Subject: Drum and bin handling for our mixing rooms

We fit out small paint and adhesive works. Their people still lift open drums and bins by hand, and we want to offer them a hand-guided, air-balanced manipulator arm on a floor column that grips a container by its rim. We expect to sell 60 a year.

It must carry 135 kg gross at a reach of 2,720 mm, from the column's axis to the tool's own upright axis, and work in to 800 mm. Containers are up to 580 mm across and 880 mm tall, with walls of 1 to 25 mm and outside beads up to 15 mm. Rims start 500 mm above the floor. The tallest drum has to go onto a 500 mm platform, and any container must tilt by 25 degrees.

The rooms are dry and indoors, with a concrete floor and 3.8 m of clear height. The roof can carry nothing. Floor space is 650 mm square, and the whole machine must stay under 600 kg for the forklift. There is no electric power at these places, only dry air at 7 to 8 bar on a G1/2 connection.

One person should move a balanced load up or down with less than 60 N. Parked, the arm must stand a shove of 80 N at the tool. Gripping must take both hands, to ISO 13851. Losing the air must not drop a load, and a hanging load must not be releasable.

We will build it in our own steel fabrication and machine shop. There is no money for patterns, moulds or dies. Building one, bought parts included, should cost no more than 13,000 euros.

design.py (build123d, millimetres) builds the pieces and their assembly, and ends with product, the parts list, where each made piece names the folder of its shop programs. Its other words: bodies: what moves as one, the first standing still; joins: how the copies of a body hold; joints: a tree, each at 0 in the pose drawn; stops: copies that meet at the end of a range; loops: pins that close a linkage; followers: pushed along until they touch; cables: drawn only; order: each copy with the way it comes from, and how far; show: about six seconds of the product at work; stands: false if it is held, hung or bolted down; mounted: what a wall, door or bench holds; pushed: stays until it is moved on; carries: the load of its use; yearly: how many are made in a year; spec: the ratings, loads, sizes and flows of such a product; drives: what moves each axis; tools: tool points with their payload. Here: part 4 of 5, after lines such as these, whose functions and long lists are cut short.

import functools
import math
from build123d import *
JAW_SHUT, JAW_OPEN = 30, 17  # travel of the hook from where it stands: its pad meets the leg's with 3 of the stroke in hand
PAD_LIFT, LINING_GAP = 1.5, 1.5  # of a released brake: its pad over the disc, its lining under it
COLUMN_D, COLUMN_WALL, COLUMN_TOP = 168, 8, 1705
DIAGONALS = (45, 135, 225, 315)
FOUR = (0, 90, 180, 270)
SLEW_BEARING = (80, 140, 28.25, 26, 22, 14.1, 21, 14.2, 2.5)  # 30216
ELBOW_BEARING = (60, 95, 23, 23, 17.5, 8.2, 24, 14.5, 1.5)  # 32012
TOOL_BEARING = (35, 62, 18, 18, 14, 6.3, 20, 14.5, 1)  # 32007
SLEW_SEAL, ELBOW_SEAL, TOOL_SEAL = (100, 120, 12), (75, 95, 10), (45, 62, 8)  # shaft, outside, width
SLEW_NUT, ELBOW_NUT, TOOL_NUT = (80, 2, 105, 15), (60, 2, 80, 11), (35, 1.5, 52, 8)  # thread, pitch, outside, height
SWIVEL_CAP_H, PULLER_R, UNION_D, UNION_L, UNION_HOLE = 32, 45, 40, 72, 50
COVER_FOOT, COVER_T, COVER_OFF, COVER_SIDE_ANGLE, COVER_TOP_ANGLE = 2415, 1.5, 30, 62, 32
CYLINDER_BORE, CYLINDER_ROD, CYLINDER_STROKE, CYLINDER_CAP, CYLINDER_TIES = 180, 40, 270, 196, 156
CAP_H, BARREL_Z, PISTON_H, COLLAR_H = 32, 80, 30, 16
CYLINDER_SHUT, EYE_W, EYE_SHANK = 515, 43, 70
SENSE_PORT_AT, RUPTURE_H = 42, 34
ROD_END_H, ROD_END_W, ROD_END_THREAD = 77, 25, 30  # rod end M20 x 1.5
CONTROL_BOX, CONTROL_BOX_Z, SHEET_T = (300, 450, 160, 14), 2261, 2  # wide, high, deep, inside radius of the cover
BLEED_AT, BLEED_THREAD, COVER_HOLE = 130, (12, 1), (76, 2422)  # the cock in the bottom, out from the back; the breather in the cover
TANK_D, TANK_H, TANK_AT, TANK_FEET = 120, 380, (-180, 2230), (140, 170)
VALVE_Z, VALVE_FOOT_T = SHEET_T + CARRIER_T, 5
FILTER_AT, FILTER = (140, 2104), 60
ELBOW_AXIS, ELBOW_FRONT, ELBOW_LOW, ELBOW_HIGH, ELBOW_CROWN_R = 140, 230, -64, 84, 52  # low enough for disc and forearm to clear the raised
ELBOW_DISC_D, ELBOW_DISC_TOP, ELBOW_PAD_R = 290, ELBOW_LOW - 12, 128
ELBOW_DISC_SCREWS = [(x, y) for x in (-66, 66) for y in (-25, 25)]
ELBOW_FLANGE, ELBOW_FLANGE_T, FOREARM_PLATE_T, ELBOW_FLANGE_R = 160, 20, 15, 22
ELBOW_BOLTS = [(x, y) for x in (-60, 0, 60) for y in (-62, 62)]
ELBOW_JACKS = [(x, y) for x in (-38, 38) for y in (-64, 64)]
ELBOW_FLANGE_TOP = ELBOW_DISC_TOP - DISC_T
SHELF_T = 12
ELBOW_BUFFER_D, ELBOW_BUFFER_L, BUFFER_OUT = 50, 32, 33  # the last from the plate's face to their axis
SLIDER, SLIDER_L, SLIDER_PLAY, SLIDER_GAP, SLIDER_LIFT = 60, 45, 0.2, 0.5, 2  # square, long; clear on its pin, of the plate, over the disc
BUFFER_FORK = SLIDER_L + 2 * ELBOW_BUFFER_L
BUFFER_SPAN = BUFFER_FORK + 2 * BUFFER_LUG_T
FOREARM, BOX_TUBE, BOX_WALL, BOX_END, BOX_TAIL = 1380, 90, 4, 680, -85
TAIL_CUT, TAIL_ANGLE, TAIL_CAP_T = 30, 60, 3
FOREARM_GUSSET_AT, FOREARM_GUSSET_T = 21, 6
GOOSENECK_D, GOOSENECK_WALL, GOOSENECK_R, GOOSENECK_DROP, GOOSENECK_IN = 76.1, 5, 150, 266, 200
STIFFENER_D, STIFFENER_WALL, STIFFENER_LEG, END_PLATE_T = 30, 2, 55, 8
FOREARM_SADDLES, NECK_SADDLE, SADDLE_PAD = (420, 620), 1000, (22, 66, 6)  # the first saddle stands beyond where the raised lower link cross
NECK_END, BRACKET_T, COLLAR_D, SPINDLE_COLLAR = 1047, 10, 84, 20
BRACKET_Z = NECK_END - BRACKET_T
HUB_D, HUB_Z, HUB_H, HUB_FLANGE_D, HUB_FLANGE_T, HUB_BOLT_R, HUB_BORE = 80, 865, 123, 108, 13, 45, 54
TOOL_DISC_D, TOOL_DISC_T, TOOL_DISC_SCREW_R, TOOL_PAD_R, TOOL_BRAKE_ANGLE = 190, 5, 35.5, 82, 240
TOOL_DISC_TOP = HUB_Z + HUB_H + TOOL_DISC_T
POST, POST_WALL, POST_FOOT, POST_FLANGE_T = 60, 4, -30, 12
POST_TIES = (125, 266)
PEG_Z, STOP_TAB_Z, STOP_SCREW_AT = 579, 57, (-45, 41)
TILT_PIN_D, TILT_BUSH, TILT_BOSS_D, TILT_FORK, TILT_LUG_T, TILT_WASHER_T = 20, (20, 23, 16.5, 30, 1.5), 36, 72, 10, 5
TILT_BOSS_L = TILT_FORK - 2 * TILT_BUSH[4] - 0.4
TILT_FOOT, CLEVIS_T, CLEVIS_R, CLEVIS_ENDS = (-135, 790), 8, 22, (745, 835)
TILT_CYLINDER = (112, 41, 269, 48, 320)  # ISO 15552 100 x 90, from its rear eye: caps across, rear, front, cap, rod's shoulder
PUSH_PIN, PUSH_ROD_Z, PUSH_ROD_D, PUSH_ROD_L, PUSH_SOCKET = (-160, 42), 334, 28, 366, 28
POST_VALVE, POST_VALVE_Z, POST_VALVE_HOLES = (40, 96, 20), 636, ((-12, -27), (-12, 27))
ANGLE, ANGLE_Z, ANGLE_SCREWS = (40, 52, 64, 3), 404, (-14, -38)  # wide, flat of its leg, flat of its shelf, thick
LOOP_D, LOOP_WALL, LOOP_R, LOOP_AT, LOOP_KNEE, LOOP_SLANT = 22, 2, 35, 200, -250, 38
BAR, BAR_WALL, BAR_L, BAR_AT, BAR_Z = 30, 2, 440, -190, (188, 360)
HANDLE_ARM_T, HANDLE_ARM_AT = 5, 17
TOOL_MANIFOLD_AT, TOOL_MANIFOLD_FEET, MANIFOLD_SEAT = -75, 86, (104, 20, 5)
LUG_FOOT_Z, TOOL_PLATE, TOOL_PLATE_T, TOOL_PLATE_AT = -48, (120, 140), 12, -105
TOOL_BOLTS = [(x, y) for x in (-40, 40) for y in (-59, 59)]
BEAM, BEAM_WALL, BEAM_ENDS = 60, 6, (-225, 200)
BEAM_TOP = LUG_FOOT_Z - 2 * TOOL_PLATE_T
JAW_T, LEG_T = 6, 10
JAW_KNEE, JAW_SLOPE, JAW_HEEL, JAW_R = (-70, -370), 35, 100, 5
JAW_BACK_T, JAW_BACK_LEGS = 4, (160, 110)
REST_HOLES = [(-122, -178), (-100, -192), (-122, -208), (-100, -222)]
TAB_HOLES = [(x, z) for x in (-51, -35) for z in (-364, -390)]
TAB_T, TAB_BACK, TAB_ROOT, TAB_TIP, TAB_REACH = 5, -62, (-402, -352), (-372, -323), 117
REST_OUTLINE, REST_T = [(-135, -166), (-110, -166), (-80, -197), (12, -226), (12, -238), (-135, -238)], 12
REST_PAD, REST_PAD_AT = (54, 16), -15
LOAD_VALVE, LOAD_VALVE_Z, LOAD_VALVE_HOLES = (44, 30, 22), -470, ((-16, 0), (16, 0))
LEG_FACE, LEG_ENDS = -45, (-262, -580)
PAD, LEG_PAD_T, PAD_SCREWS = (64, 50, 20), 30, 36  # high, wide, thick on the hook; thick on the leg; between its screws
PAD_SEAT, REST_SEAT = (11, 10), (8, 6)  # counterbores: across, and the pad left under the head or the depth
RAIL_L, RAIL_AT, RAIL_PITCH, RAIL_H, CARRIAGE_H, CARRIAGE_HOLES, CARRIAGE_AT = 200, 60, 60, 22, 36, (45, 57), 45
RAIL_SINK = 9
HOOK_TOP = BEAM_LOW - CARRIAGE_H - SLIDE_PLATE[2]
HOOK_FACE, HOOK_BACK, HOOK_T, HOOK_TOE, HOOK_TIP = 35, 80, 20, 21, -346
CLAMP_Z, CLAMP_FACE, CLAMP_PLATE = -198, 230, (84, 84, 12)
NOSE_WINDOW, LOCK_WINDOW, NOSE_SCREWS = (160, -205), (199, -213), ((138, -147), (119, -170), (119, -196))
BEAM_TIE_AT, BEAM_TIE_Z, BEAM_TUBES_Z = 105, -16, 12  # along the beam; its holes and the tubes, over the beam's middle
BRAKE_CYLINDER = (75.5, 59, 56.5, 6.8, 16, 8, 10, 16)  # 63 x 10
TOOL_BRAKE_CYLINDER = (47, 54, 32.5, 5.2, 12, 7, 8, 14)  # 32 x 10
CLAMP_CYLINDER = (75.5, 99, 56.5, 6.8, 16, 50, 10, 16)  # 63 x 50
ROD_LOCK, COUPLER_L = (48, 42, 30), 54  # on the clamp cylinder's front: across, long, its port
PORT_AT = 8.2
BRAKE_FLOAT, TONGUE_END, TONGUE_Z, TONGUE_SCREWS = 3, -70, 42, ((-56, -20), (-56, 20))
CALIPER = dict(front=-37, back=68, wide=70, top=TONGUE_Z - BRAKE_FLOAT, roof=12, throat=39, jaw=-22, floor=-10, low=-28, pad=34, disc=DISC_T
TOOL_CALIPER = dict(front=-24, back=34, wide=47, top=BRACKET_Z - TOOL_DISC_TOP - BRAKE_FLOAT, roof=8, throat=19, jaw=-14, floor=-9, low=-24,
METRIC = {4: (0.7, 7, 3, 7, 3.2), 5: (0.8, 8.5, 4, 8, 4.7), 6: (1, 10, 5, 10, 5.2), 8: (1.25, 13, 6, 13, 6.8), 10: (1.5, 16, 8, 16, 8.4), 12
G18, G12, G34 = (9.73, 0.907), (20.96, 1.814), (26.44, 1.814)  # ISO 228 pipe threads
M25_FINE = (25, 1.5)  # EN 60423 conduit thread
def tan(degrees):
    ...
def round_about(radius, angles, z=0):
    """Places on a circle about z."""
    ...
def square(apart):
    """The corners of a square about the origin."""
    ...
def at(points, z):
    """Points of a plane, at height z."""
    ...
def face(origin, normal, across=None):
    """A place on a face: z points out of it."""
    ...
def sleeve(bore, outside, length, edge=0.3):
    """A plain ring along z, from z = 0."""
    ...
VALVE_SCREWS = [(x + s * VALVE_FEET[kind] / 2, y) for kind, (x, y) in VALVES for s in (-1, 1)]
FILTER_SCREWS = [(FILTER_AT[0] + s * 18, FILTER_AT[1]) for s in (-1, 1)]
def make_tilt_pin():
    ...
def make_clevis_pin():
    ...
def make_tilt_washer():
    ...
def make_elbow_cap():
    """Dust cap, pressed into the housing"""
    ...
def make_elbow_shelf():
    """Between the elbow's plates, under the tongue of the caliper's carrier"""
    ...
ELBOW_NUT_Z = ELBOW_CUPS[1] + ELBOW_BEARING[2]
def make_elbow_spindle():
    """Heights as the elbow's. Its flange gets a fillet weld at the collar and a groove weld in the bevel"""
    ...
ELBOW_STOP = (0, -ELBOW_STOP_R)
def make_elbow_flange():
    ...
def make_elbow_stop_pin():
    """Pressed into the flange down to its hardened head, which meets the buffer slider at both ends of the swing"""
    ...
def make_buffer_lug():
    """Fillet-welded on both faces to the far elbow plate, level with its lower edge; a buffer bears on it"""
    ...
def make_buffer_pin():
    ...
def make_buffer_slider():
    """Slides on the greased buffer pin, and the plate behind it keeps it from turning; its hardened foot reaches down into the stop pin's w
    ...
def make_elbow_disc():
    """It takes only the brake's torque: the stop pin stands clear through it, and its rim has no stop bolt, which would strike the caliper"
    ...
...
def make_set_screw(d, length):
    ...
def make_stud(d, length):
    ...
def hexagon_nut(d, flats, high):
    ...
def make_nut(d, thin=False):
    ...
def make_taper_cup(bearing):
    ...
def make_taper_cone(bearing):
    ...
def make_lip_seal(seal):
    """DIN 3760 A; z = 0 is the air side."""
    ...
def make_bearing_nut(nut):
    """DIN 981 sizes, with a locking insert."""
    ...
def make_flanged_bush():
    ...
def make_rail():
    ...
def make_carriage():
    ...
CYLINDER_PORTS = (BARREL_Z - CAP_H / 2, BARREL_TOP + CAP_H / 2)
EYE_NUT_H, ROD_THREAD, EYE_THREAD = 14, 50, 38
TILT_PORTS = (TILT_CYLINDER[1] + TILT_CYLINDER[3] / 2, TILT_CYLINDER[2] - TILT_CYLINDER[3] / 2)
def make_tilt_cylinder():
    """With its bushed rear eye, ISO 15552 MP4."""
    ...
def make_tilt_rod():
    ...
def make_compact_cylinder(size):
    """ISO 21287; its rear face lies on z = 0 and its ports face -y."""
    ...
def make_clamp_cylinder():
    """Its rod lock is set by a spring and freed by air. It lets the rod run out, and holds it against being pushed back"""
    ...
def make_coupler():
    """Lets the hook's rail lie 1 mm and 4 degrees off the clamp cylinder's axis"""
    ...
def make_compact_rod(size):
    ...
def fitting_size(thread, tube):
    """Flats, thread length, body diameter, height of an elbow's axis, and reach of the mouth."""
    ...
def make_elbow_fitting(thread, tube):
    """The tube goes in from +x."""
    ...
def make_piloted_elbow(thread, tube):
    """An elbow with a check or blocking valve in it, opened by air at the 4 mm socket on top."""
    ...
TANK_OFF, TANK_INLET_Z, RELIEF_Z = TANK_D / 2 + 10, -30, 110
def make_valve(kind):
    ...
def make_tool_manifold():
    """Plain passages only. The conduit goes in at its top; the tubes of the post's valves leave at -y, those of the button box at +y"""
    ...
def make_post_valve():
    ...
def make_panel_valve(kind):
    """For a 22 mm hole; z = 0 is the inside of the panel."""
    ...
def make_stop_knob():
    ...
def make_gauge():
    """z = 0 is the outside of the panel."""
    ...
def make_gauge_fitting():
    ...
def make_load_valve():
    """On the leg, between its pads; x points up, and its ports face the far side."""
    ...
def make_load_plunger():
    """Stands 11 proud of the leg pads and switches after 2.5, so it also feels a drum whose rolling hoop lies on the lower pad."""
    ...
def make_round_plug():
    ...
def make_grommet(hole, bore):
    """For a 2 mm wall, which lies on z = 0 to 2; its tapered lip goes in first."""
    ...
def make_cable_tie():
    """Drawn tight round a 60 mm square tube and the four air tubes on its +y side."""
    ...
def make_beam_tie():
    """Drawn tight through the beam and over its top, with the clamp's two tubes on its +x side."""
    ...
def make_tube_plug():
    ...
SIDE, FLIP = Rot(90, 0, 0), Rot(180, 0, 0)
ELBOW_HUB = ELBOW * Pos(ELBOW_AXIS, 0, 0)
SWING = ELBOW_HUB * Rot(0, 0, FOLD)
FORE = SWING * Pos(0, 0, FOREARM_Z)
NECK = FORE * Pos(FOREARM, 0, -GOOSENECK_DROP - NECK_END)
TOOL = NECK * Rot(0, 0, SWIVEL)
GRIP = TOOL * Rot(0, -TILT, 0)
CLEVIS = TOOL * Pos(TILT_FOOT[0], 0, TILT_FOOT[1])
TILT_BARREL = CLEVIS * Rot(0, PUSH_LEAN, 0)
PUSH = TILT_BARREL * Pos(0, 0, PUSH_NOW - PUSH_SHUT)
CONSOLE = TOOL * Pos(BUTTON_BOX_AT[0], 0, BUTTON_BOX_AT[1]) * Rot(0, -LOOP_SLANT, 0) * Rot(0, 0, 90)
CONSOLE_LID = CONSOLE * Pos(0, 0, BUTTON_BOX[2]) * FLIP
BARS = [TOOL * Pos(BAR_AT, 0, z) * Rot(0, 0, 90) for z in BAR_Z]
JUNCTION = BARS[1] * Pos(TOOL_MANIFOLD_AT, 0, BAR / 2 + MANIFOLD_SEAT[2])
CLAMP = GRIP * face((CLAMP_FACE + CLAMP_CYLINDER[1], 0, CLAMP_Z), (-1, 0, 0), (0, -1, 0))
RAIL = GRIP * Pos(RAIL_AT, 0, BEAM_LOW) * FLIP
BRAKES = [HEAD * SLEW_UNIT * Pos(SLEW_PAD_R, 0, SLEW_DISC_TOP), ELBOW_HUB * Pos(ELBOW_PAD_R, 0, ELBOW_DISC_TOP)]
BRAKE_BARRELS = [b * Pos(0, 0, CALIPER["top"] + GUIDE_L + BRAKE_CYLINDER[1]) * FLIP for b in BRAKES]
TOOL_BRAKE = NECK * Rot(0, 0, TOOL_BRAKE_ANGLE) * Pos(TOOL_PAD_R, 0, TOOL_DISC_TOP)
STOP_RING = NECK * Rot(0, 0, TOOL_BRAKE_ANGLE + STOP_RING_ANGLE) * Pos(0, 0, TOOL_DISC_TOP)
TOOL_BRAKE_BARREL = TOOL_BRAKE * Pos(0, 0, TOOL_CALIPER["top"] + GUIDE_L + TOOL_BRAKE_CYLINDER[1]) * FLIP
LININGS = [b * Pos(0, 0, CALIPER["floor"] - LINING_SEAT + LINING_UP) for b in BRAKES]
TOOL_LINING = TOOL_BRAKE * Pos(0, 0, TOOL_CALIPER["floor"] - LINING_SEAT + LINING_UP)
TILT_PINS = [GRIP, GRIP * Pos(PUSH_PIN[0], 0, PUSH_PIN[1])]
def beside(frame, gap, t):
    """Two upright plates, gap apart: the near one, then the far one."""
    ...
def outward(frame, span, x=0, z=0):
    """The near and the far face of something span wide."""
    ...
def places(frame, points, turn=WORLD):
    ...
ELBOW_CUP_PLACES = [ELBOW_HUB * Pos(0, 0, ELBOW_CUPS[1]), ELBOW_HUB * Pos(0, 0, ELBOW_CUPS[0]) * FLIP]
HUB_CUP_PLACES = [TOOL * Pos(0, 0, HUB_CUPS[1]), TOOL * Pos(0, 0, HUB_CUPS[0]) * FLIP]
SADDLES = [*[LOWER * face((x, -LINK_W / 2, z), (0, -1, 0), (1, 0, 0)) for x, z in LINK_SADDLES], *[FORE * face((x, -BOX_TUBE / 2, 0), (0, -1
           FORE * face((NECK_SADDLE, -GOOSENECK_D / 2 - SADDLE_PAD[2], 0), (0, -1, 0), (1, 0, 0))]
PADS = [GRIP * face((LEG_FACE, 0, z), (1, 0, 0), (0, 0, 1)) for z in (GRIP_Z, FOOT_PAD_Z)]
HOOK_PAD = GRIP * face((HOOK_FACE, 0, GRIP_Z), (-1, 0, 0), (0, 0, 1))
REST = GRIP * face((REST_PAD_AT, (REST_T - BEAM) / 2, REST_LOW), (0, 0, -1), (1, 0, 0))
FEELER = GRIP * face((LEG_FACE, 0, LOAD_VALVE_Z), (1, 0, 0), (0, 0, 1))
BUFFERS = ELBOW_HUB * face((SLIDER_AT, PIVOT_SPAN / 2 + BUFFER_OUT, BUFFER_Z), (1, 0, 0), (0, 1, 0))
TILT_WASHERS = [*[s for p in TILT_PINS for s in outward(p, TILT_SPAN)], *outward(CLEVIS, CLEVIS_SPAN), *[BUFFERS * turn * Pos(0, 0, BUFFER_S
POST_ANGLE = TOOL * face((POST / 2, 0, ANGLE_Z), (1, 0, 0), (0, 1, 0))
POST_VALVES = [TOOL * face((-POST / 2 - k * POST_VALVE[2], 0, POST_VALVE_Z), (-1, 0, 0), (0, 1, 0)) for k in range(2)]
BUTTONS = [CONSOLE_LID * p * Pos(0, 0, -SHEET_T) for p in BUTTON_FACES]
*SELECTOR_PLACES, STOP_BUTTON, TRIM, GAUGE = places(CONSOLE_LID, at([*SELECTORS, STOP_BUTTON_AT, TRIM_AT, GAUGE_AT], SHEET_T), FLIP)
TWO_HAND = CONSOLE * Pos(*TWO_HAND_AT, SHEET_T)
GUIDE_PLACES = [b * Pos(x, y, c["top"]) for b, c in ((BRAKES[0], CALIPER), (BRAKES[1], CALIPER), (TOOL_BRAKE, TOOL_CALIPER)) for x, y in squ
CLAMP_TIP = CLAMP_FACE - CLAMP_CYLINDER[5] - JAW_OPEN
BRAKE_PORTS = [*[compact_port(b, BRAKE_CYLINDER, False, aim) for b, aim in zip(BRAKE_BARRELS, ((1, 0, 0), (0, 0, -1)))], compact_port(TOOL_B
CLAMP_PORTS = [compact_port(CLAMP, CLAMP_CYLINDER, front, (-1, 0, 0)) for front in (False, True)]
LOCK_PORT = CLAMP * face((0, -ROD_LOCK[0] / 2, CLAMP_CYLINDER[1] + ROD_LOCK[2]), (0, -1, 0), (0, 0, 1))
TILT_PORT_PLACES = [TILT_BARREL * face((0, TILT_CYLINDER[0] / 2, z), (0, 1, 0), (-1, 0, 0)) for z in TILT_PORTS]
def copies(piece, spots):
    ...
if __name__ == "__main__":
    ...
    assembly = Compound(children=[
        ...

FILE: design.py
        ELBOW_HUB * Pos(0, 0, ELBOW_DISC_TOP + TONGUE_Z - SHELF_T) * make_elbow_shelf(),  # Elbow shelf-1
        ELBOW_HUB * Pos(0, 0, ELBOW_HIGH) * make_elbow_cap(),  # Elbow cap-1
        *copies(make_taper_cup(ELBOW_BEARING), ELBOW_CUP_PLACES),  # Elbow cup
        *copies(make_taper_cone(ELBOW_BEARING), ELBOW_CUP_PLACES),  # Elbow cone
        ELBOW_HUB * Pos(0, 0, ELBOW_LOW) * make_lip_seal(ELBOW_SEAL),  # Elbow seal-1
        SWING * make_elbow_spindle(),  # Elbow spindle-1
        SWING * Pos(0, 0, ELBOW_NUT_Z + ELBOW_NUT[3]) * FLIP * make_bearing_nut(ELBOW_NUT),  # Elbow nut-1
        SWING * Pos(0, 0, ELBOW_FLANGE_TOP - ELBOW_FLANGE_T) * make_elbow_flange(),  # Elbow flange-1
        SWING * Pos(0, 0, ELBOW_FLANGE_TOP) * make_elbow_disc(),  # Elbow disc-1
        *copies(make_countersunk_screw(8, 20), places(SWING, at(ELBOW_DISC_SCREWS, ELBOW_DISC_TOP))),  # Elbow disc screw
        SWING * Pos(*ELBOW_STOP, ELBOW_FLANGE_TOP) * make_elbow_stop_pin(),  # Elbow stop pin-1
        *copies(make_buffer_lug(), [BUFFERS * Pos(0, 0, z) for z in (-BUFFER_SPAN / 2, BUFFER_FORK / 2)]),  # Buffer lug
        *copies(sleeve(TILT_PIN_D + 1, ELBOW_BUFFER_D, ELBOW_BUFFER_L, 2), [BUFFERS * Pos(0, 0, z) for z in (-BUFFER_FORK / 2, SLIDER_L / 2)]),  # Elbow buffer
        BUFFERS * make_buffer_slider(),  # Buffer slider-1
        BUFFERS * make_buffer_pin(),  # Buffer pin-1

        FORE * Pos(0, 0, BOX_TUBE / 2) * make_forearm_plate(),  # Forearm plate-1
        *copies(make_cap_screw(12, 30), places(FORE, at(ELBOW_BOLTS, BOX_TUBE / 2), FLIP)),  # Forearm bolt
        *copies(make_cap_screw(8, 30), places(FORE, at(ELBOW_JACKS, BOX_TUBE / 2 + FOREARM_PLATE_T - 30), FLIP)),  # Forearm levelling screw
        *copies(make_nut(8), places(FORE, at(ELBOW_JACKS, BOX_TUBE / 2), FLIP)),  # Forearm levelling nut
        FORE * make_forearm_tube(),  # Forearm tube-1
        FORE * face((BOX_TAIL - TAIL_CAP_T, 0, TAIL_BEND_Z), (1, 0, 0), (0, -1, 0)) * make_tail_cap(),  # Tail cap-1
        *copies(make_forearm_gusset(), [FORE * Rot(0, 0, a) * Pos(BOX_TUBE / 2, s * FOREARM_GUSSET_AT + FOREARM_GUSSET_T / 2, BOX_TUBE / 2) * SIDE for a in (90, 270) for s in (-1, 1)]),  # Forearm gusset
        FORE * face((BOX_END, 0, 0), (1, 0, 0), (0, 1, 0)) * make_forearm_end_plate(),  # Forearm end plate-1
        FORE * face((GOOSENECK_START, 0, 0), (-1, 0, 0), (0, 1, 0)) * make_forearm_bulkhead(),  # Forearm bulkhead-1
        FORE * make_gooseneck(),  # Gooseneck-1
        FORE * make_stiffener(),  # Stiffener-1
        SADDLES[-1] * Pos(0, 0, -SADDLE_PAD[2]) * make_saddle_pad(),  # Saddle pad-1
        FORE * Pos(FOREARM - GOOSENECK_R + STIFFENER_R, 0, -GOOSENECK_R - STIFFENER_LEG) * FLIP * make_round_plug(),  # Stiffener plug-1
        NECK * Rot(0, 0, TOOL_BRAKE_ANGLE) * Pos(0, 0, BRACKET_Z) * make_brake_bracket(),  # Brake bracket-1
        NECK * Pos(0, 0, BRACKET_Z) * make_tool_spindle(),  # Tool spindle-1
        NECK * Rot(0, 0, TOOL_BRAKE_ANGLE) * face((COLLAR_D / 2, 0, BRACKET_Z), (1, 0, 0), (0, 1, 0)) * make_swivel_stop_lug(),  # Swivel stop lug-1
        NECK * Pos(0, 0, TOOL_NUT_Z - TOOL_NUT[3]) * make_bearing_nut(TOOL_NUT),  # Tool nut-1

        TOOL * Pos(0, 0, HUB_Z) * make_tool_hub(),  # Tool hub-1
        *copies(make_taper_cup(TOOL_BEARING), HUB_CUP_PLACES),  # Tool cup
        *copies(make_taper_cone(TOOL_BEARING), HUB_CUP_PLACES),  # Tool cone
        TOOL * Pos(0, 0, HUB_Z + HUB_H) * FLIP * make_lip_seal(TOOL_SEAL),  # Tool seal-1
        TOOL * Pos(0, 0, HUB_Z + HUB_H) * make_tool_disc(),  # Tool disc-1
        *copies(make_countersunk_screw(5, 12), places(TOOL, round_about(TOOL_DISC_SCREW_R, DIAGONALS, TOOL_DISC_TOP))),  # Tool disc screw
        TOOL * Pos(*STOP_PIN, TOOL_DISC_TOP) * make_cap_screw(8, 12),  # Swivel stop screw-1
        TOOL * Pos(*STOP_PIN, HUB_Z + HUB_H) * FLIP * make_nut(8),  # Swivel stop nut-1
        STOP_RING * make_stop_ring(),  # Stop ring-1
        TOOL * Pos(0, 0, POST_TOP) * make_post_flange(),  # Post flange-1
        *copies(make_cap_screw(8, 25), places(TOOL, round_about(HUB_BOLT_R, FOUR, POST_TOP), FLIP)),  # Post bolt
        TOOL * make_post(),  # Post-1
        TOOL * face((POST / 2 + 28, 0, PEG_Z), (1, 0, 0)) * make_cap_screw(10, 35),  # Hose peg-1
        TOOL * face((POST / 2, 0, PEG_Z), (1, 0, 0)) * hexagon_nut(10, 17, 8),  # Weld nut-1
        TOOL * face((POST / 2 + 8, 0, PEG_Z), (1, 0, 0)) * make_nut(10, True),  # Peg nut-1
        TOOL * Pos(0, TILT_BOSS_L / 2, 0) * SIDE * make_tilt_boss(),  # Tilt boss-1
        *copies(make_flanged_bush(), outward(TOOL, TILT_BOSS_L)),  # Tilt bush
        TOOL * Pos(0, 0, STOP_TAB_Z) * make_stop_tab(),  # Stop tab-1
        *copies(make_cap_screw(8, 35), places(TOOL, at(TILT_STOPS, TILT_LUG_TOP + 35))),  # Tilt stop screw
        *copies(make_nut(8), places(TOOL, at(TILT_STOPS, STOP_TAB_Z + LEG_T))),  # Tilt stop nut
        POST_ANGLE * make_post_angle(),  # Post angle-1
        *copies(make_button_screw(5, 10), [POST_ANGLE * Pos(0, y, ANGLE[3]) for y in ANGLE_SCREWS]),  # Angle screw
        POST_VALVES[0] * make_post_valve(),  # Clamp valve-1
        POST_VALVES[1] * make_post_valve(),  # Tilt valve-1
        *copies(make_cap_screw(4, 45), places(POST_VALVES[1], at(POST_VALVE_HOLES, POST_VALVE[2]))),  # Post valve screw
        *copies(make_clevis_lug(), beside(TOOL, POST, CLEVIS_T)),  # Clevis lug
        CLEVIS * SIDE * make_clevis_pin(),  # Clevis pin-1
        TILT_BARREL * make_tilt_cylinder(),  # Tilt cylinder-1
        *copies(make_piloted_elbow(G12, 6), TILT_PORT_PLACES),  # Tilt elbow
        PUSH * make_tilt_rod(),  # Tilt rod-1
        PUSH * Pos(0, 0, PUSH_ROD_Z - 10) * make_nut(20, True),  # Tilt rod nut-1
        PUSH * Pos(0, 0, PUSH_ROD_Z) * make_push_rod(),  # Push rod-1

        *copies(make_handle_arm(), beside(TOOL, 2 * HANDLE_ARM_AT, HANDLE_ARM_T)),  # Handle arm
        *copies(make_handle_bar(), BARS),  # Handle bar
        *copies(make_handle_loop(), [TOOL * Pos(0, s * LOOP_AT, 0) for s in (-1, 1)]),  # Handle loop
        *copies(make_tube_plug(), [b * face((s * BAR_L / 2, 0, 0), (s, 0, 0), (0, 1, 0)) for b in BARS for s in (-1, 1)]),  # Bar plug
        CONSOLE * make_button_box(),  # Button box-1
        CONSOLE * Pos(*BUTTON_INLET) * make_grommet(20, 15),  # Button box grommet-1
        CONSOLE_LID * make_button_lid(),  # Button lid-1
        *copies(make_panel_valve("button"), BUTTONS),  # Grip button
        SELECTOR_PLACES[0] * make_panel_valve("selector"),  # Grip selector-1
        SELECTOR_PLACES[1] * make_panel_valve("selector"),  # Tilt selector-1
        SELECTOR_PLACES[2] * make_panel_valve("selector"),  # Brake selector-1
        STOP_BUTTON * make_panel_valve("stop"),  # Stop button-1
        STOP_BUTTON * make_stop_knob(),  # Stop knob-1
        TRIM * make_panel_valve("trim"),  # Load regulator-1
        *copies(sleeve(22, 30, 6, 0.5), [p * Pos(0, 0, SHEET_T) for p in (*BUTTONS, *SELECTOR_PLACES, STOP_BUTTON, TRIM)]),  # Bezel nut
        GAUGE * Pos(0, 0, SHEET_T) * make_gauge(),  # Load gauge-1
        GAUGE * FLIP * make_gauge_fitting(),  # Gauge fitting-1
        TWO_HAND * make_valve("two-hand"),  # Two-hand block-1
        *copies(make_cap_screw(4, 12), places(CONSOLE, at(TWO_HAND_SCREWS, SHEET_T + VALVE_FOOT_T))),  # Block screw
        *copies(make_nut(4), places(CONSOLE, at(TWO_HAND_SCREWS, 0), FLIP)),  # Block nut
        JUNCTION * Pos(0, 0, -MANIFOLD_SEAT[2]) * make_manifold_seat(),  # Manifold seat-1
        JUNCTION * make_tool_manifold(),  # Tool manifold-1
        *copies(make_cap_screw(4, 8), [JUNCTION * Pos(s * TOOL_MANIFOLD_FEET / 2, 0, 4) for s in (-1, 1)]),  # Manifold screw

        *copies(make_tilt_lug(), beside(GRIP, TILT_FORK, TILT_LUG_T)),  # Tilt lug
        *copies(make_tilt_pin(), [p * SIDE for p in TILT_PINS]),  # Tilt pin
        *copies(make_tilt_washer(), TILT_WASHERS),  # Tilt washer
        *copies(make_countersunk_screw(6, 16), [s * Pos(0, 0, TILT_WASHER_T) for s in TILT_WASHERS]),  # Tilt pin screw
        *copies(make_push_spacer(), outward(TILT_PINS[1], ROD_END_W)),  # Push spacer
        GRIP * Pos(TOOL_PLATE_AT, 0, LUG_FOOT_Z - TOOL_PLATE_T) * make_lug_foot(),  # Lug foot-1
        GRIP * Pos(TOOL_PLATE_AT, 0, BEAM_TOP) * make_beam_plate(),  # Beam plate-1
        *copies(make_cap_screw(10, 25), places(GRIP * Pos(TOOL_PLATE_AT, 0, 0), at(TOOL_BOLTS, LUG_FOOT_Z))),  # Gripper bolt
        GRIP * Pos(0, 0, BEAM_TOP - BEAM / 2) * make_beam(),  # Beam-1
        *copies(make_beam_cap(), [GRIP * face((x, 0, BEAM_TOP - BEAM / 2), (x, 0, 0), (0, 1, 0)) for x in BEAM_ENDS]),  # Beam cap
        *copies(make_jaw_plate(), beside(GRIP, BEAM, JAW_T)),  # Jaw plate
        GRIP * face((LEG_FACE, 0, 0), (-1, 0, 0), (0, 0, 1)) * make_leg_plate(),  # Leg plate-1
        GRIP * face((JAW_KNEE[0] + JAW_BACK_T, 0, JAW_KNEE[1] - JAW_R * tan((90 - JAW_SLOPE) / 2)), (-1, 0, 0), (0, -1, 0)) * make_jaw_back(),  # Jaw back-1
        *copies(make_leg_pad(), PADS),  # Leg pad
        HOOK_PAD * make_hook_pad(),  # Hook pad-1
        *copies(make_cap_screw(6, 20), [p * Pos(s * PAD_SCREWS / 2, 0, PAD_SEAT[1]) for p in (*PADS, HOOK_PAD) for s in (-1, 1)]),  # Pad screw
        GRIP * Pos(0, -BEAM / 2 - JAW_T, 0) * SIDE * make_guide_tab(),  # Guide tab-1
        *copies(make_cap_screw(6, 10), [outward(GRIP, BEAM + 2 * (JAW_T + TAB_T), x, z)[0] for x, z in TAB_HOLES]),  # Tab screw
        GRIP * Pos(0, REST_T - BEAM / 2, 0) * SIDE * make_rest_arm(),  # Rest arm-1
        *copies(make_button_screw(5, 16), [outward(GRIP, BEAM + 2 * JAW_T, x, z)[0] for x, z in REST_HOLES]),  # Rest screw
        REST * make_rest_pad(),  # Rest pad-1
        *copies(make_cap_screw(4, 16), [REST * Pos(x, 0, REST_PAD[1] - REST_SEAT[1]) for x in REST_SCREWS]),  # Rest pad screw
        FEELER * make_load_valve(),  # Load valve-1
        FEELER * make_load_plunger(),  # Load plunger-1
        *copies(make_cap_screw(4, 30), places(FEELER, at(LOAD_VALVE_HOLES, LOAD_VALVE[2]))),  # Load valve screw
        *copies(make_nose_plate(), beside(GRIP, BEAM, JAW_T)),  # Nose plate

        *copies(make_cap_screw(6, 6), [outward(GRIP, BEAM + 2 * JAW_T, x, z)[0] for x, z in NOSE_SCREWS]),  # Nose screw
        GRIP * face((CLAMP_FACE, 0, CLAMP_Z), (-1, 0, 0), (0, 1, 0)) * make_clamp_plate(),  # Clamp plate-1
        CLAMP * make_clamp_cylinder(),  # Clamp cylinder-1
        CLAMP * Pos(0, 0, JAW_OPEN) * make_compact_rod(CLAMP_CYLINDER),  # Clamp rod-1
        *copies(make_cap_screw(6, 110), places(CLAMP, at(square(CLAMP_CYLINDER[2]), 0), FLIP)),  # Clamp screw
        CLAMP_PORTS[0] * make_piloted_elbow(G18, 6),  # Clamp check valve-1
        GRIP * face((CLAMP_TIP, 0, CLAMP_Z), (-1, 0, 0)) * make_coupler(),  # Rod coupler-1
        GRIP * face((CLAMP_TIP - COUPLER_L + 14, 0, CLAMP_Z), (1, 0, 0)) * make_stud(10, 60),  # Clamp stud-1
        *copies(make_nut(10), [GRIP * face((HOOK_BACK, 0, CLAMP_Z), (1, 0, 0)), GRIP * face((CLAMP_TIP - COUPLER_L, 0, CLAMP_Z), (-1, 0, 0))]),  # Stud nut
        RAIL * make_rail(),  # Rail-1
        *copies(make_cap_screw(6, 20), [RAIL * Pos(x - RAIL_AT, 0, RAIL_H - RAIL_SINK) for x in RAIL_HOLES]),  # Rail screw
        RAIL * Pos(CARRIAGE_AT - RAIL_AT, 0, 0) * make_carriage(),  # Carriage-1
        GRIP * Pos(CARRIAGE_AT, 0, HOOK_TOP) * make_slide_plate(),  # Slide plate-1
        *copies(make_cap_screw(8, 20), [GRIP * Pos(CARRIAGE_AT + i * CARRIAGE_HOLES[0] / 2, j * CARRIAGE_HOLES[1] / 2, HOOK_TOP) * FLIP for i in (-1, 1) for j in (-1, 1)]),  # Slide screw
        GRIP * Pos(0, HOOK_T / 2, 0) * SIDE * make_hook(),  # Hook-1

        *copies(make_caliper(), BRAKES),  # Caliper
        *copies(make_caliper_carrier(), [b * Pos(0, 0, TONGUE_Z) for b in BRAKES]),  # Caliper carrier
        *copies(make_cap_screw(12, 25), [b * Pos(x, y, TONGUE_Z + BRACKET_T) for b in BRAKES for x, y in TONGUE_SCREWS]),  # Caliper screw
        *copies(make_guide_sleeve(), GUIDE_PLACES),  # Guide sleeve
        *copies(make_brake_lining(), LININGS),  # Brake lining
        *copies(make_set_screw(10, 20), [p * Pos(0, 0, -20) * FLIP for p in LININGS]),  # Lining screw
        *copies(make_nut(10, True), [b * Pos(0, 0, CALIPER["low"]) * FLIP for b in BRAKES]),  # Lining nut
        *copies(make_brake_pad(), [b * Pos(0, 0, PAD_LIFT) for b in BRAKES]),  # Brake pad
        *copies(make_set_screw(10, 30), [b * Pos(0, 0, PAD_LIFT + pad_length(CALIPER, BRAKE_CYLINDER) + 15) for b in BRAKES]),  # Brake pad screw
        *copies(make_compact_cylinder(BRAKE_CYLINDER), BRAKE_BARRELS),  # Brake cylinder
        *copies(make_compact_rod(BRAKE_CYLINDER), BRAKE_BARRELS),  # Brake rod
        *copies(make_cap_screw(6, 90), [b * Pos(x, y, 0) * FLIP for b in BRAKE_BARRELS for x, y in square(BRAKE_CYLINDER[2])]),  # Brake screw
        TOOL_BRAKE * make_tool_caliper(),  # Tool caliper-1
        TOOL_LINING * make_tool_brake_lining(),  # Tool brake lining-1
        TOOL_LINING * Pos(0, 0, -16) * FLIP * make_set_screw(8, 16),  # Tool lining screw-1
        TOOL_BRAKE * Pos(0, 0, TOOL_CALIPER["low"]) * FLIP * make_nut(8, True),  # Tool lining nut-1
        TOOL_BRAKE * Pos(0, 0, PAD_LIFT) * make_tool_brake_pad(),  # Tool brake pad-1
        TOOL_BRAKE * Pos(0, 0, PAD_LIFT + pad_length(TOOL_CALIPER, TOOL_BRAKE_CYLINDER) + 12) * make_set_screw(8, 25),  # Tool pad screw-1
        TOOL_BRAKE_BARREL * make_compact_cylinder(TOOL_BRAKE_CYLINDER),  # Tool brake cylinder-1
        TOOL_BRAKE_BARREL * make_compact_rod(TOOL_BRAKE_CYLINDER),  # Tool brake rod-1
        *copies(make_cap_screw(5, 80), places(TOOL_BRAKE_BARREL, at(square(TOOL_BRAKE_CYLINDER[2]), 0), FLIP)),  # Tool brake screw
        *copies(make_elbow_fitting(G18, 10), BRAKE_PORTS[:2]),  # Brake elbow
        *copies(make_elbow_fitting(G18, 6), [BRAKE_PORTS[2], CLAMP_PORTS[1], LOCK_PORT]),  # Signal elbow
        *copies(make_cable_tie(), [TOOL * Pos(0, 0, z) for z in POST_TIES]),  # Cable tie
        GRIP * face((BEAM_TIE_AT, 0, BEAM_TOP - BEAM / 2), (1, 0, 0), (0, 1, 0)) * make_beam_tie(),  # Beam tie-1
    ])


# ---------------------------------------------------------------- the product

def spot(frame, x=0, y=0, z=0):
    return [round(v, 3) for v in (frame * Pos(x, y, z)).position]


def way(frame, x=0, y=0, z=0):
    return [round(v, 6) for v in ((frame * Pos(x, y, z)).position - frame.position).normalized()]


def n(name, *numbers):
    """Copies by their numbers."""
    return [f"{name}-{k}" for k in numbers]


def upto(name, last, first=1):
    return n(name, *range(first, last + 1))


def ones(*names):
    return [f"{name}-1" for name in names]


def made(material, finish, *names):
    return {name: {"folder": name.lower().replace(" ", "_"), "material": material, "finish": finish} for name in names}


def standard(finish, **sizes):
    return {name.replace("_", " "): {"bought": size, "finish": finish} for name, size in sizes.items()}


def unit(name, material, finish, grams, *threads):
    return {"bought": name, "material": material, "finish": finish, "grams": grams, **({"threads": list(threads)} if threads else {})}


def male(thread, start, end):
    return {"male": True, "d": thread[0], "pitch": thread[1], "from": list(start), "to": list(end)}


def female(thread, start, end):
    return {**male(thread, start, end), "male": False}


def metric(d):
    return d, METRIC[d][0]


def fitting_unit(kind, size, thread, tube, grams):
    return unit(f"{kind} {size}, {tube} mm tube, 10 bar", "brass", "nickel", grams, male(thread, (0, 0, 0), (0, 0, -fitting_size(thread, tube)[1])))


def compact_units(name, rod_name, title, size, grams, *more_ports):
    across, long, _, _, _, shoulder, thread, depth = size
    ports = [female(G18, (0, -across / 2, z), (0, 7.5 - across / 2, z)) for z in (PORT_AT, long - PORT_AT)]
    return {name: unit(title, "aluminium", "aluminium", grams[0], *ports, *more_ports),
            rod_name: unit(title, "stainless steel", "stainless steel", grams[1], female(metric(thread), (0, 0, long + shoulder), (0, 0, long + shoulder - depth)))}


def swivel_units(name, number, bearing, seal, nut, grams):
    title = f"taper roller bearing {number}, {bearing[0]} x {bearing[1]} x {bearing[2]}"
    return {f"{name} cup": unit(title, "bearing steel 100Cr6", "ground steel", grams[0]), f"{name} cone": unit(title, "bearing steel 100Cr6", "ground steel", grams[1]),
            f"{name} seal": unit(f"rotary shaft seal {seal[0]} x {seal[1]} x {seal[2]}, type A, nbr", "rubber NBR", "black rubber", grams[2]),
            f"{name} nut": unit(f"bearing lock nut KMK {nut[0] // 5}, M{nut[0]} x {nut[1]}, with locking insert", "steel", "blackened steel", grams[3], female(nut[:2], (0, 0, 0), (0, 0, nut[3])))}


YELLOW, GREY, BLACK, ZINC = "#e6c92a paint", "#cbc8bf paint", "blackened steel", "zinc steel"
S235, S355 = "mild steel S235", "structural steel S355"
BALANCE_CYLINDER = "short tie-rod balancing air cylinder 180 x 270, low friction, cushioned, with bushed rear eye and gauge port, 18.1 kN pull at 7.5 bar"
TILT_UNIT = "air cylinder ISO 15552, 100 x 90, cushioned, with rear eye, 5890 N at 7.5 bar"
UNION_UNIT, LOAD_UNIT = "rotary union for air, G1/2, straight, ball bearing, 10 bar", "plunger air valve 3/2, spring return, 4 mm push-in ports"
PANEL_THREAD = male((22, 1), (0, 0, 0), (0, 0, 10))
ROD_END, ROD_EYE = "spherical rod end ISO 12240-4 K, M20 x 1.5 female, 42 kN", "short spherical rod eye M36 x 2, bore 35, PTFE lined, for the balancing cylinder"
GUIDE, ROLLER_BEARING = "profile rail 25, 200 long, with a long flanged carriage, 32.7 kN, 570 N m", "sealed spherical roller bearing BS2-2207-2RS, 35 x 72 x 28, 85 kN static"
AIR_SET = "air filter regulator G1/2, 40 micron, 0.5 to 10 bar, with gauge"

pieces = {
    **made(S235, "steel", "Floor plate"),
    **made(S235, YELLOW, "Base plate", "Base gusset", "Column flange", "Flange gusset", "Housing flange", "Housing ring", "Housing rib", "Seal cap", "Spacer tube", "Tank carrier", "Elbow cap", "Elbow shelf",
           "Tail cap", "Forearm gusset", "Forearm end plate", "Forearm bulkhead", "Stiffener", "Brake bracket", "Post flange", "Saddle pad", "Manifold seat", "Post angle", "Handle arm", "Handle bar", "Handle loop",
           "Lug foot", "Beam plate", "Beam cap", "Jaw plate", "Jaw back", "Leg plate", "Guide tab", "Rest arm", "Nose plate", "Clamp plate", "Slide plate", "Hook"),
    **made(S355, YELLOW, "Column", "Slew housing", "Spindle flange", "Head plate", "Head post", "Cylinder lug", "Head flange", "Cheek", "Stop lug", "Upper arm", "Lower link", "Lever plate", "Pivot boss",
           "Elbow plate", "Elbow housing", "Elbow flange", "Buffer lug", "Forearm plate", "Forearm tube", "Gooseneck", "Tool hub", "Post", "Clevis lug", "Stop tab", "Tilt boss", "Tilt lug", "Beam"),
    **made("steel C45", "steel", "Slew spindle", "Elbow spindle"),
    **made("alloy steel 42CrMo4", YELLOW, "Tool spindle"),
    **made("steel C45", "ground steel", "Pivot pin", "Foot pin", "Lever pin", "Tilt pin", "Clevis pin", "Buffer pin"),
    **made("steel C45", ZINC, "Stop rod", "Push rod", "Block trunnion"),
    **made(S235, ZINC, "Pin washer", "Lever washer", "Tilt washer", "Bearing spacer", "Eye spacer", "Push spacer", "Spacer sleeve", "Caliper carrier", "Guide sleeve"),
    **made("steel C45", BLACK, "Elbow stop pin", "Buffer slider"),
    **made("aluminium 6061-T6", YELLOW, "Stop ring"),
    **made("steel DC01", YELLOW, "Cheek cover", "Button box", "Button lid"),
    **made("steel DC01", GREY, "Control box", "Control cover"),
    **made("stainless steel 304", "stainless steel", "Slew disc", "Elbow disc", "Tool disc"),
    **made("aluminium 6061-T6", "anodised aluminium", "Caliper", "Tool caliper", "Swivel cap", "Valve plate"),
    **made("brass C360", "brass", "Stop block"),
    **made("phenolic laminate", "#4a3426 plastic", "Brake pad", "Brake lining", "Tool brake pad", "Tool brake lining"),
    **made("TPU", "#2f5f8f plastic", "Rest pad", "Leg pad"),
    **made("TPU", "#7a5238 plastic", "Hook pad"),
    **made(S355, YELLOW, "Swivel stop lug"),
    **standard(ZINC, Anchor_stud="ROD M16x100", Anchor_washer="ISO7089 M16", Anchor_nut="ISO4032 M16", Flange_washer="ISO7089 M12", Slew_stop_nut="ISO4032 M8", Cover_screw="ISO7380 M5x10",
               Lid_screw="ISO7380 M4x8", Lid_nut="CLINCH M4", Valve_screw="ISO4762 M4x10", Block_screw="ISO4762 M4x12", Block_nut="ISO4032 M4", Seal_cap_screw="ISO10642 M6x25", Clamp_stud="ROD M10x60", Tilt_rod_nut="ISO4035 M20x1.5", Brake_screw="ISO4762 M6x90",
               Tool_brake_screw="ISO4762 M5x80", Clamp_screw="ISO4762 M6x110"),
    **standard(BLACK, Base_levelling_screw="ISO4762 M16x60", Base_levelling_nut="ISO4032 M16", Flange_bolt="ISO4762 M12x65", Flange_nut="ISO4032 M12", Slew_levelling_screw="ISO4762 M12x55",
               Slew_levelling_nut="ISO4032 M12", Slew_stop_bolt="ISO4762 M8x25", Head_bolt="ISO4762 M12x45", Cheek_bolt="ISO4762 M16x50", Cheek_nut="ISO4032 M16", Box_bolt="ISO4762 M8x70",
               Carrier_bolt="ISO4762 M8x65", Tank_screw="ISO4762 M6x10", Filter_screw="ISO4762 M5x14", Pin_screw="ISO10642 M8x20", Saddle_screw="ISO4762 M4x8", Stop_bolt="ISO4762 M20x80", Stop_washer="ISO7089 M20",
               Stop_nut="ISO4032 M20", Rod_lock_nut="ISO4035 M20x1.5", Buffer_washer="ISO7089 M20", Trunnion_screw="ISO7380 M5x25", Elbow_disc_screw="ISO10642 M8x20",
               Forearm_bolt="ISO4762 M12x30", Forearm_levelling_screw="ISO4762 M8x30", Forearm_levelling_nut="ISO4032 M8",
               Tool_disc_screw="ISO10642 M5x12", Post_bolt="ISO4762 M8x25", Hose_peg="ISO4762 M10x35", Peg_nut="ISO4035 M10", Tilt_stop_screw="ISO4762 M8x35", Tilt_stop_nut="ISO4032 M8",
               Angle_screw="ISO7380 M5x10", Post_valve_screw="ISO4762 M4x45", Manifold_screw="ISO4762 M4x8", Tilt_pin_screw="ISO10642 M6x16", Gripper_bolt="ISO4762 M10x25", Pad_screw="ISO4762 M6x20", Tab_screw="ISO4762 M6x10",
               Rest_screw="ISO7380 M5x16", Rest_pad_screw="ISO4762 M4x16", Stud_nut="ISO4032 M10", Rail_screw="ISO4762 M6x20", Slide_screw="ISO4762 M8x20", Caliper_screw="ISO4762 M12x25",
               Brake_pad_screw="ISO4026 M10x30", Tool_pad_screw="ISO4026 M8x25", Lining_screw="ISO4026 M10x20", Lining_nut="ISO4035 M10", Tool_lining_screw="ISO4026 M8x16", Tool_lining_nut="ISO4035 M8",
               Swivel_stop_screw="ISO4762 M8x12", Swivel_stop_nut="ISO4032 M8", Load_valve_screw="ISO4762 M4x30", Nose_screw="ISO4762 M6x6"),
    "Union rotor": unit(UNION_UNIT, "stainless steel", "stainless steel", 120, male(G12, (0, 0, 0), (0, 0, 14))),
    "Union housing": unit(UNION_UNIT, "aluminium", "anodised aluminium", 230, female(G12, (0, 0, -UNION_L), (0, 0, 14 - UNION_L))),
    **swivel_units("Slew", 30216, SLEW_BEARING, SLEW_SEAL, SLEW_NUT, (528, 1072, 92, 400)),
    **swivel_units("Elbow", 32012, ELBOW_BEARING, ELBOW_SEAL, ELBOW_NUT, (200, 390, 55, 170)),
    **swivel_units("Tool", 32007, TOOL_BEARING, TOOL_SEAL, TOOL_NUT, (75, 150, 20, 55)),
    "Pivot bearing outer": unit(ROLLER_BEARING, "bearing steel 100Cr6", "ground steel", 380),
    "Pivot bearing inner": unit(ROLLER_BEARING, "bearing steel 100Cr6", "ground steel", 140),
    "Support ring": unit("support washer DIN 988 SS 35 x 45 x 2.5", "spring steel", BLACK, 12),
    "Tilt bush": unit("flanged composite bush 20 x 23 x 16.5, flange 30", "steel, bronze and PTFE", "bronze", 16),
    "Cover standoff": unit("brass spacer pillar M5 x 30, male and female", "brass", "nickel", 13, male(metric(5), (0, 0, 0), (0, 0, -8)), female(metric(5), (0, 0, COVER_OFF), (0, 0, COVER_OFF - 10))),
    "Grease nipple": unit("cone grease nipple M6", "steel", ZINC, 3, male(metric(6), (0, 0, 0), (0, 0, -5.5))),
    "Cylinder rear cap": unit(BALANCE_CYLINDER, "aluminium", "black paint", 3750, female(G34, (0, -CYLINDER_CAP / 2, CYLINDER_PORTS[0]), (0, 16 - CYLINDER_CAP / 2, CYLINDER_PORTS[0])),
                              *[female(metric(16), (x, y, BARREL_Z), (x, y, BARREL_Z - CAP_H)) for x, y in square(CYLINDER_TIES)]),
    "Cylinder front cap": unit(BALANCE_CYLINDER, "aluminium", "black paint", 3400, female(G34, (0, -CYLINDER_CAP / 2, CYLINDER_PORTS[1]), (0, 16 - CYLINDER_CAP / 2, CYLINDER_PORTS[1])),
                               female(G18, (SENSE_PORT_AT, -CYLINDER_CAP / 2, CYLINDER_PORTS[1]), (SENSE_PORT_AT, 8 - CYLINDER_CAP / 2, CYLINDER_PORTS[1]))),
    "Cylinder barrel": unit(BALANCE_CYLINDER, "aluminium", "anodised aluminium", 1900),
    "Cylinder tie rod": unit(BALANCE_CYLINDER, "steel", ZINC, 640, male(metric(16), (0, 0, BARREL_Z + 4), (0, 0, BARREL_Z - CAP_H))),
    "Cylinder rod": unit(BALANCE_CYLINDER, "chromed steel C45", "chrome", 5650, male((36, 2), (0, 0, CYLINDER_SHUT - EYE_SHANK - EYE_NUT_H), (0, 0, CYLINDER_SHUT - EYE_SHANK - EYE_NUT_H + ROD_THREAD))),
    "Rod nut": unit("piston rod nut M36 x 2, 55 across flats", "steel", BLACK, 170, female((36, 2), (0, 0, 0), (0, 0, EYE_NUT_H))),
    "Rod eye": unit(ROD_EYE, "steel", ZINC, 900, female((36, 2), (0, 0, -EYE_SHANK), (0, 0, EYE_THREAD - EYE_SHANK))),
    "Rod eye ball": unit(ROD_EYE, "bearing steel", "chrome", 340),
    "Rod end": unit(ROD_END, "steel", ZINC, 286, female((20, 1.5), (0, 0, -ROD_END_H), (0, 0, 33 - ROD_END_H))),
    "Rod end ball": unit(ROD_END, "bearing steel", "chrome", 94),
    "Top buffer": unit("polyurethane buffer ring 38 x 19.5 x 26, 90 Shore A", "rubber", "black rubber", 26),
    "Block buffer": unit("polyurethane buffer ring 42 x 21 x 26, 95 Shore A", "rubber", "black rubber", 32),
    "Elbow buffer": unit("polyurethane buffer ring 50 x 21 x 32, 95 Shore A", "rubber", "black rubber", 62),
    "Tilt cylinder": unit(TILT_UNIT, "aluminium", "anodised aluminium", 4100, *[female(G12, (0, TILT_CYLINDER[0] / 2, z), (0, TILT_CYLINDER[0] / 2 - 14, z)) for z in TILT_PORTS]),
    "Tilt rod": unit(TILT_UNIT, "chromed steel C45", "chrome", 1650, male((20, 1.5), (0, 0, TILT_CYLINDER[4]), (0, 0, TILT_CYLINDER[4] + 40))),
    **compact_units("Brake cylinder", "Brake rod", "compact air cylinder 63 x 10, spring return, inside thread M10", BRAKE_CYLINDER, (660, 80)),
    **compact_units("Tool brake cylinder", "Tool brake rod", "compact air cylinder 32 x 10, spring return, inside thread M8", TOOL_BRAKE_CYLINDER, (261, 38)),
    **compact_units("Clamp cylinder", "Clamp rod", "compact air cylinder 63 x 50 with one-way rod lock, spring set, holds 1560 N, inside thread M10", CLAMP_CYLINDER, (1300, 200),
                    female(G18, *[(0, y - ROD_LOCK[0] / 2, CLAMP_CYLINDER[1] + ROD_LOCK[2]) for y in (0, 7.5)])),
    "Rod coupler": unit("self-aligning piston rod coupler M10, male and female, 5 kN", "steel", ZINC, 190, male(metric(10), (0, 0, 0), (0, 0, -14)), female(metric(10), (0, 0, COUPLER_L), (0, 0, COUPLER_L - 18))),
    "Rail": unit(GUIDE, "bearing steel", "ground steel", 640),
    "Carriage": unit(GUIDE, "bearing steel", BLACK, 800, *[female(metric(8), (i * CARRIAGE_HOLES[0] / 2, j * CARRIAGE_HOLES[1] / 2, CARRIAGE_H), (i * CARRIAGE_HOLES[0] / 2, j * CARRIAGE_HOLES[1] / 2, CARRIAGE_H - 14)) for i in (-1, 1) for j in (-1, 1)]),
    "Inlet valve": unit("lockable air shut-off valve G1/2, G3/4 bulkhead, 16 mm push-in outlet, 10 bar", "brass", "nickel", 360, male(G34, (0, 0, 0), (0, 0, -COLUMN_WALL - 4)), female(G12, (0, 0, 56), (0, 0, 42))),
    "Supply fitting": fitting_unit("push-in fitting", "G1/2", G12, 16, 55),
    "Check valve": fitting_unit("push-in check valve", "G1/2", G12, 16, 65),
    "Tank fitting": fitting_unit("push-in fitting", "G1/2", G12, 16, 55),
    "Filter elbow": fitting_unit("push-in elbow", "G1/2", G12, 16, 75),
    "Rupture valve": unit("hose rupture valve G3/4, shuts at 1500 l/min out of the cylinder, 10 bar", "aluminium", "aluminium", 90, male(G34, (0, 0, 0), (0, 0, -14)), female(G34, (0, 0, RUPTURE_H), (0, 0, RUPTURE_H - 15))),
    "Blocking valve": fitting_unit("air-piloted blocking elbow 2/2, spring shut,", "G3/4", G34, 16, 170),
    "Tilt elbow": fitting_unit("air-piloted check elbow with flow control", "G1/2", G12, 6, 70),
    "Clamp check valve": fitting_unit("air-piloted check elbow", "G1/8", G18, 6, 22),
    "Sense elbow": fitting_unit("push-in elbow", "G1/8", G18, 4, 10),
    "Brake elbow": fitting_unit("push-in elbow", "G1/8", G18, 10, 22),
    "Signal elbow": fitting_unit("push-in elbow", "G1/8", G18, 6, 12),
    "Silencer elbow": unit("street elbow G3/4 male to G1/2 female", "brass", "brass", 300, male(G34, (0, 0, 0), (0, 0, -14)), female(G12, (48, 0, 24), (34, 0, 24))),
    "Silencer": unit("pneumatic silencer G1/2", "acetal", "white plastic", 50, male(G12, (0, 0, 0), (0, 0, -11))),
    "Air tank": unit("air receiver 3.5 l, 10 bar, with feet", "steel", YELLOW, 3850, female(G12, (0, 0, TANK_H / 2), (0, 0, TANK_H / 2 - 14)), female(G12, (0, 0, -TANK_H / 2), (0, 0, 14 - TANK_H / 2)),
                     *[female(G12, (TANK_D / 2 + 8, 0, z), (TANK_D / 2 - 6, 0, z)) for z in (TANK_INLET_Z, RELIEF_Z)]),
    "Safety valve": unit("safety relief valve G1/2, opens at 9 bar", "brass", "brass", 130, male(G12, (0, 0, 0), (0, 0, -11))),
    "Tank drain": unit("condensate drain cock G1/2 with extension", "brass", "nickel", 350, male(G12, (0, 0, 0), (0, 0, -11))),
    "Filter regulator": unit(AIR_SET, "aluminium", "dark grey paint", 800, female(G18, (0, FILTER / 2, 0), (0, FILTER / 2 - 8, 0)), male((30, 1.5), (0, 0, 28), (0, 0, 42)), *[female(G12, (s * FILTER / 2, 0, 0), (s * (FILTER / 2 - 14), 0, 0)) for s in (-1, 1)],
                             *[female(metric(5), (x - FILTER_AT[0], FILTER / 2, 0), (x - FILTER_AT[0], FILTER / 2 - 10, 0)) for x, _ in FILTER_SCREWS]),
    "Regulator knob": unit(AIR_SET, "acetal", "black plastic", 50, female((30, 1.5), (0, 0, 28), (0, 0, 44))),
    "Volume booster": unit("air-piloted precision regulator (volume booster), 4000 l/min, relieving, 10 bar", "aluminium", "aluminium", 750),
    "Supply manifold": unit("air distributor block with five push-in ports, 10 bar", "aluminium", "anodised aluminium", 380),
    "Pilot regulator": unit("precision pilot regulator, 0.1 to 8 bar", "aluminium", "light grey paint", 320),
    "Supply sensor": unit("pressure sequence valve 3/2, normally shut, adjustable 2 to 8 bar", "aluminium", "dark grey paint", 160),
    "Weight sensor": unit("pressure sequence valve 3/2, normally open, adjustable 2 to 8 bar", "aluminium", "dark grey paint", 160),
    "Brake relay": unit("air-piloted valve 3/2, normally open, G1/8 size", "aluminium", "dark grey paint", 70),
    "Release valve": unit("air-piloted valve 3/2, normally open, M5 size, with exhaust throttle", "aluminium", "dark grey paint", 50),
    "Shuttle valve": unit("air shuttle valve, 4 mm push-in ports", "aluminium", "aluminium", 35),
    "Dome restrictor": unit("one-way air flow control valve, 4 mm push-in ports", "aluminium", "aluminium", 35),
    "Start delay": unit("one-way air flow control valve with a delay chamber, 1 to 30 s, 4 mm push-in ports", "aluminium", "aluminium", 120),
    "Bleed cock": unit("bulkhead bleed cock M12 x 1, 4 mm push-in inlet", "brass", "nickel", 45, male(BLEED_THREAD, (0, 0, 0), (0, 0, -14))),
    "Bleed cock nut": unit("bulkhead nut M12 x 1", "brass", "nickel", 5, female(BLEED_THREAD, (0, 0, 0), (0, 0, 4))),
    "Tool manifold": unit("multi-tube connector block with conduit socket and push-in ports", "aluminium", "black plastic", 320),
    "Clamp valve": unit("air-piloted valve 5/2, bistable, push-in ports", "aluminium", "black paint", 170),
    "Tilt valve": unit("air-piloted valve 5/3, exhaust centre, push-in ports", "aluminium", "black paint", 180),
    "Two-hand block": unit("pneumatic two-hand control block, ISO 13851 type IIIA", "aluminium", "dark grey paint", 90),
    "Grip button": unit("push-button air valve 3/2 for a 22 mm hole", "acetal", "green plastic", 60, PANEL_THREAD),
    "Grip selector": unit("selector air valve 5/2 for a 22 mm hole", "acetal", "black plastic", 65, PANEL_THREAD),
    "Tilt selector": unit("selector air valve 5/3, sprung to its centre, for a 22 mm hole", "acetal", "black plastic", 65, PANEL_THREAD),
    "Brake selector": unit("selector air valve 3/2 for a 22 mm hole", "acetal", "black plastic", 65, PANEL_THREAD),
    "Stop button": unit("latching stop air valve 3/2 for a 22 mm hole, turn to release", "acetal", "black plastic", 65, PANEL_THREAD, male((12, 1), (0, 0, 20), (0, 0, 30))),
    "Stop knob": unit("red mushroom head 40 mm for the stop valve", "acetal", "red plastic", 18, female((12, 1), (0, 0, 20), (0, 0, 30))),
    "Load regulator": unit("miniature relieving air regulator with backflow check and locking knob, for a 22 mm hole, 0.5 to 7 bar", "acetal", "black plastic", 80, PANEL_THREAD),
    "Load gauge": unit("pressure gauge 40, 0 to 10 bar, G1/8 at the back", "steel", "chrome", 60, male(G18, (0, 0, 0), (0, 0, -10))),
    "Gauge fitting": unit("push-in fitting G1/8 female, 3 mm tube", "brass", "nickel", 18, female(G18, (0, 0, 0), (0, 0, 9))),
    "Bezel nut": unit("bezel ring nut M22 x 1", "brass", "chrome", 14, female((22, 1), (0, 0, 0), (0, 0, 6))),
    "Load valve": unit(LOAD_UNIT, "aluminium", "aluminium", 65),
    "Load plunger": unit(LOAD_UNIT, "acetal", "black plastic", 4),
    "Conduit elbow": unit("elbow fitting M25 x 1.5 for 24 mm conduit", "PA6", "black plastic", 30, male(M25_FINE, (0, 0, 0), (0, 0, -11))),
    "Conduit nut": unit("conduit lock nut M25 x 1.5", "PA6", "black plastic", 3, female(M25_FINE, (0, 0, 0), (0, 0, 6))),
    "Weld nut": unit("hexagon weld nut DIN 929 M10", "steel", YELLOW, 10, female(metric(10), (0, 0, 0), (0, 0, 8))),
    "Hose gland": unit("dome gland M25 x 1.5 for a 16 mm hose", "PA6", "black plastic", 15, male(M25_FINE, (0, 0, 0), (0, 0, -8))),
    "Stiffener plug": unit("round end plug for tube 30 x 2", "LDPE", "yellow plastic", 3),
    "Conduit saddle": unit("two-hole conduit saddle 25 mm", "PA6", "black plastic", 7),
    **{name: {**unit(f"open snap-in grommet {size}", "rubber", "black rubber", grams), "flexible": True}
       for name, size, grams in (("Hose grommet", "25/19", 3), ("Tube grommet", "16/12", 1), ("Pilot grommet", "10/6.5", 1), ("Button box grommet", "20/15", 2), ("Union grommet", "50/40", 6))},
    "Cable tie": {**unit("nylon tie, 300 long and 4.8 wide", "PA6", "black plastic", 2), "flexible": True},
    "Beam tie": {**unit("nylon tie, 250 long and 4.8 wide", "PA6", "black plastic", 2), "flexible": True},
    "Conduit tie": {**unit("nylon tie, 450 long and 9 wide", "PA6", "white plastic", 6), "flexible": True},
    "Bar plug": unit("tube end plug for tube 30 x 30 x 2", "LDPE", "black plastic", 6),
}


def pivot_parts(k):
    """What stands still with the pin of pivot k."""
    both = (2 * k - 1, 2 * k)
    return [*n("Pivot pin", k), *n("Bearing spacer", k), *[c for name in ("Pivot bearing inner", "Support ring", "Pin washer", "Pin screw") for c in n(name, *both)]]


def caliper_parts(k):
    """What floats with caliper k."""
    return [*[f"{name}-{k}" for name in ("Caliper", "Brake lining", "Lining screw", "Lining nut", "Brake cylinder", "Brake elbow")], *upto("Guide sleeve", 4 * k, 4 * k - 3), *upto("Brake screw", 4 * k, 4 * k - 3)]


def carrier_parts(k):
    return [f"Caliper carrier-{k}", *upto("Caliper screw", 2 * k, 2 * k - 1)]


BOX_VALVES = ones("Supply manifold", "Volume booster", "Pilot regulator", "Supply sensor", "Weight sensor", "Brake relay", "Release valve", "Shuttle valve", "Dome restrictor", "Start delay")
FRONT_VALVES = ones("Grip selector", "Tilt selector", "Brake selector", "Stop button", "Load regulator")


bodies = {
    "column": ones("Floor plate"),
    "head": [*ones("Slew spindle", "Spindle flange", "Union rotor", "Slew nut", "Head plate", "Head post", "Conduit elbow", "Conduit nut", "Control box", "Control cover", "Bleed cock", "Bleed cock nut",
                   "Valve plate", "Pilot grommet", "Hose gland", "Safety valve", "Tank carrier", "Air tank", "Tank drain", "Check valve", "Tank fitting", "Filter regulator", "Regulator knob", "Foot pin", "Stop bolt", "Stop nut", "Rod end ball"),
             *[c for name in ("Slew cone", "Cylinder lug", "Head flange", "Cheek", "Stop lug", "Stop washer", "Cheek cover", "Spacer tube", "Tube grommet", "Hose grommet", "Filter screw", "Filter elbow") for c in upto(name, 2)],
             *[c for name in ("Cheek bolt", "Cheek nut", "Box bolt", "Lid screw", "Lid nut", "Carrier bolt", "Tank screw") for c in upto(name, 4)],
             *BOX_VALVES, "Supply fitting-2", "Sense elbow-2", *upto("Head bolt", 6), *upto("Spacer sleeve", 8), *upto("Cover standoff", 8), *upto("Cover screw", 8), *upto("Valve screw", len(VALVE_SCREWS)), *n("Pin washer", 9, 10), *n("Pin screw", 9, 10), *pivot_parts(1), *pivot_parts(2), *carrier_parts(1)],
    "upper arm": [*ones("Upper arm", "Lever pin", "Rod eye ball"), *[c for name in ("Lever plate", "Lever washer", "Eye spacer", "Block trunnion") for c in upto(name, 2)],
                  *n("Pivot boss", 1, 3), *n("Pivot bearing outer", 1, 2, 5, 6), *n("Pin screw", 11, 12), *upto("Trunnion screw", 8)],
    "lower link": ["Lower link-1", *n("Pivot boss", 2, 4), *n("Pivot bearing outer", 3, 4, 7, 8), *upto("Conduit saddle", 2), *upto("Saddle screw", 4), *upto("Conduit tie", 2)],
    "elbow": [*ones("Elbow housing", "Elbow shelf", "Elbow cap", "Elbow seal"), *upto("Elbow plate", 2), *upto("Elbow cup", 2), "Grease nipple-2", *pivot_parts(3), *pivot_parts(4), *carrier_parts(2),
              *ones("Buffer pin", "Buffer slider"), *upto("Buffer lug", 2), *upto("Elbow buffer", 2), *n("Tilt washer", 7, 8), *n("Tilt pin screw", 7, 8)],
    "barrel": [*ones("Cylinder rear cap", "Cylinder front cap", "Cylinder barrel", "Rupture valve", "Blocking valve", "Sense elbow", "Silencer elbow", "Silencer"), *upto("Cylinder tie rod", 4)],
    "piston": ones("Cylinder rod", "Rod nut", "Rod eye"),
    "stop rod": [*ones("Rod end", "Stop rod", "Top buffer"), *upto("Buffer washer", 2), *upto("Rod lock nut", 3)],
    "stop block": ones("Stop block", "Block buffer"),
    "forearm": [*ones("Elbow spindle", "Elbow nut", "Elbow flange", "Elbow disc", "Forearm plate", "Forearm tube", "Tail cap", "Forearm end plate", "Forearm bulkhead", "Gooseneck", "Stiffener", "Brake bracket", "Tool spindle", "Tool nut",
                      "Saddle pad", "Stiffener plug", "Elbow stop pin", "Swivel stop lug"),
                *[c for name in ("Elbow cone", "Tool cone") for c in upto(name, 2)],
                *[c for name in ("Elbow disc screw", "Forearm levelling screw", "Forearm levelling nut", "Forearm gusset") for c in upto(name, 4)],
                *upto("Forearm bolt", 6), *upto("Conduit saddle", 5, 3), *upto("Saddle screw", 10, 5)],
    "stop ring": ones("Stop ring"),
    "post": [*ones("Tool hub", "Tool seal", "Tool disc", "Post flange", "Post", "Hose peg", "Weld nut", "Peg nut", "Tilt boss", "Stop tab", "Swivel stop screw", "Swivel stop nut", "Clevis pin", "Post angle", "Clamp valve", "Tilt valve",
                   "Button box", "Button box grommet", "Button lid", "Stop knob", "Load gauge", "Gauge fitting", "Two-hand block", "Manifold seat", "Tool manifold"), *FRONT_VALVES,
             *[c for name in ("Tool cup", "Tilt bush", "Tilt stop screw", "Tilt stop nut", "Clevis lug", "Angle screw", "Post valve screw", "Handle arm", "Handle bar", "Handle loop", "Grip button", "Block screw", "Block nut",
                              "Manifold screw", "Cable tie") for c in upto(name, 2)],
             *[c for name in ("Tool disc screw", "Post bolt", "Bar plug") for c in upto(name, 4)], *upto("Bezel nut", 7), *upto("Lid screw", 8, 5), *upto("Lid nut", 8, 5), *n("Tilt washer", 5, 6), *n("Tilt pin screw", 5, 6)],
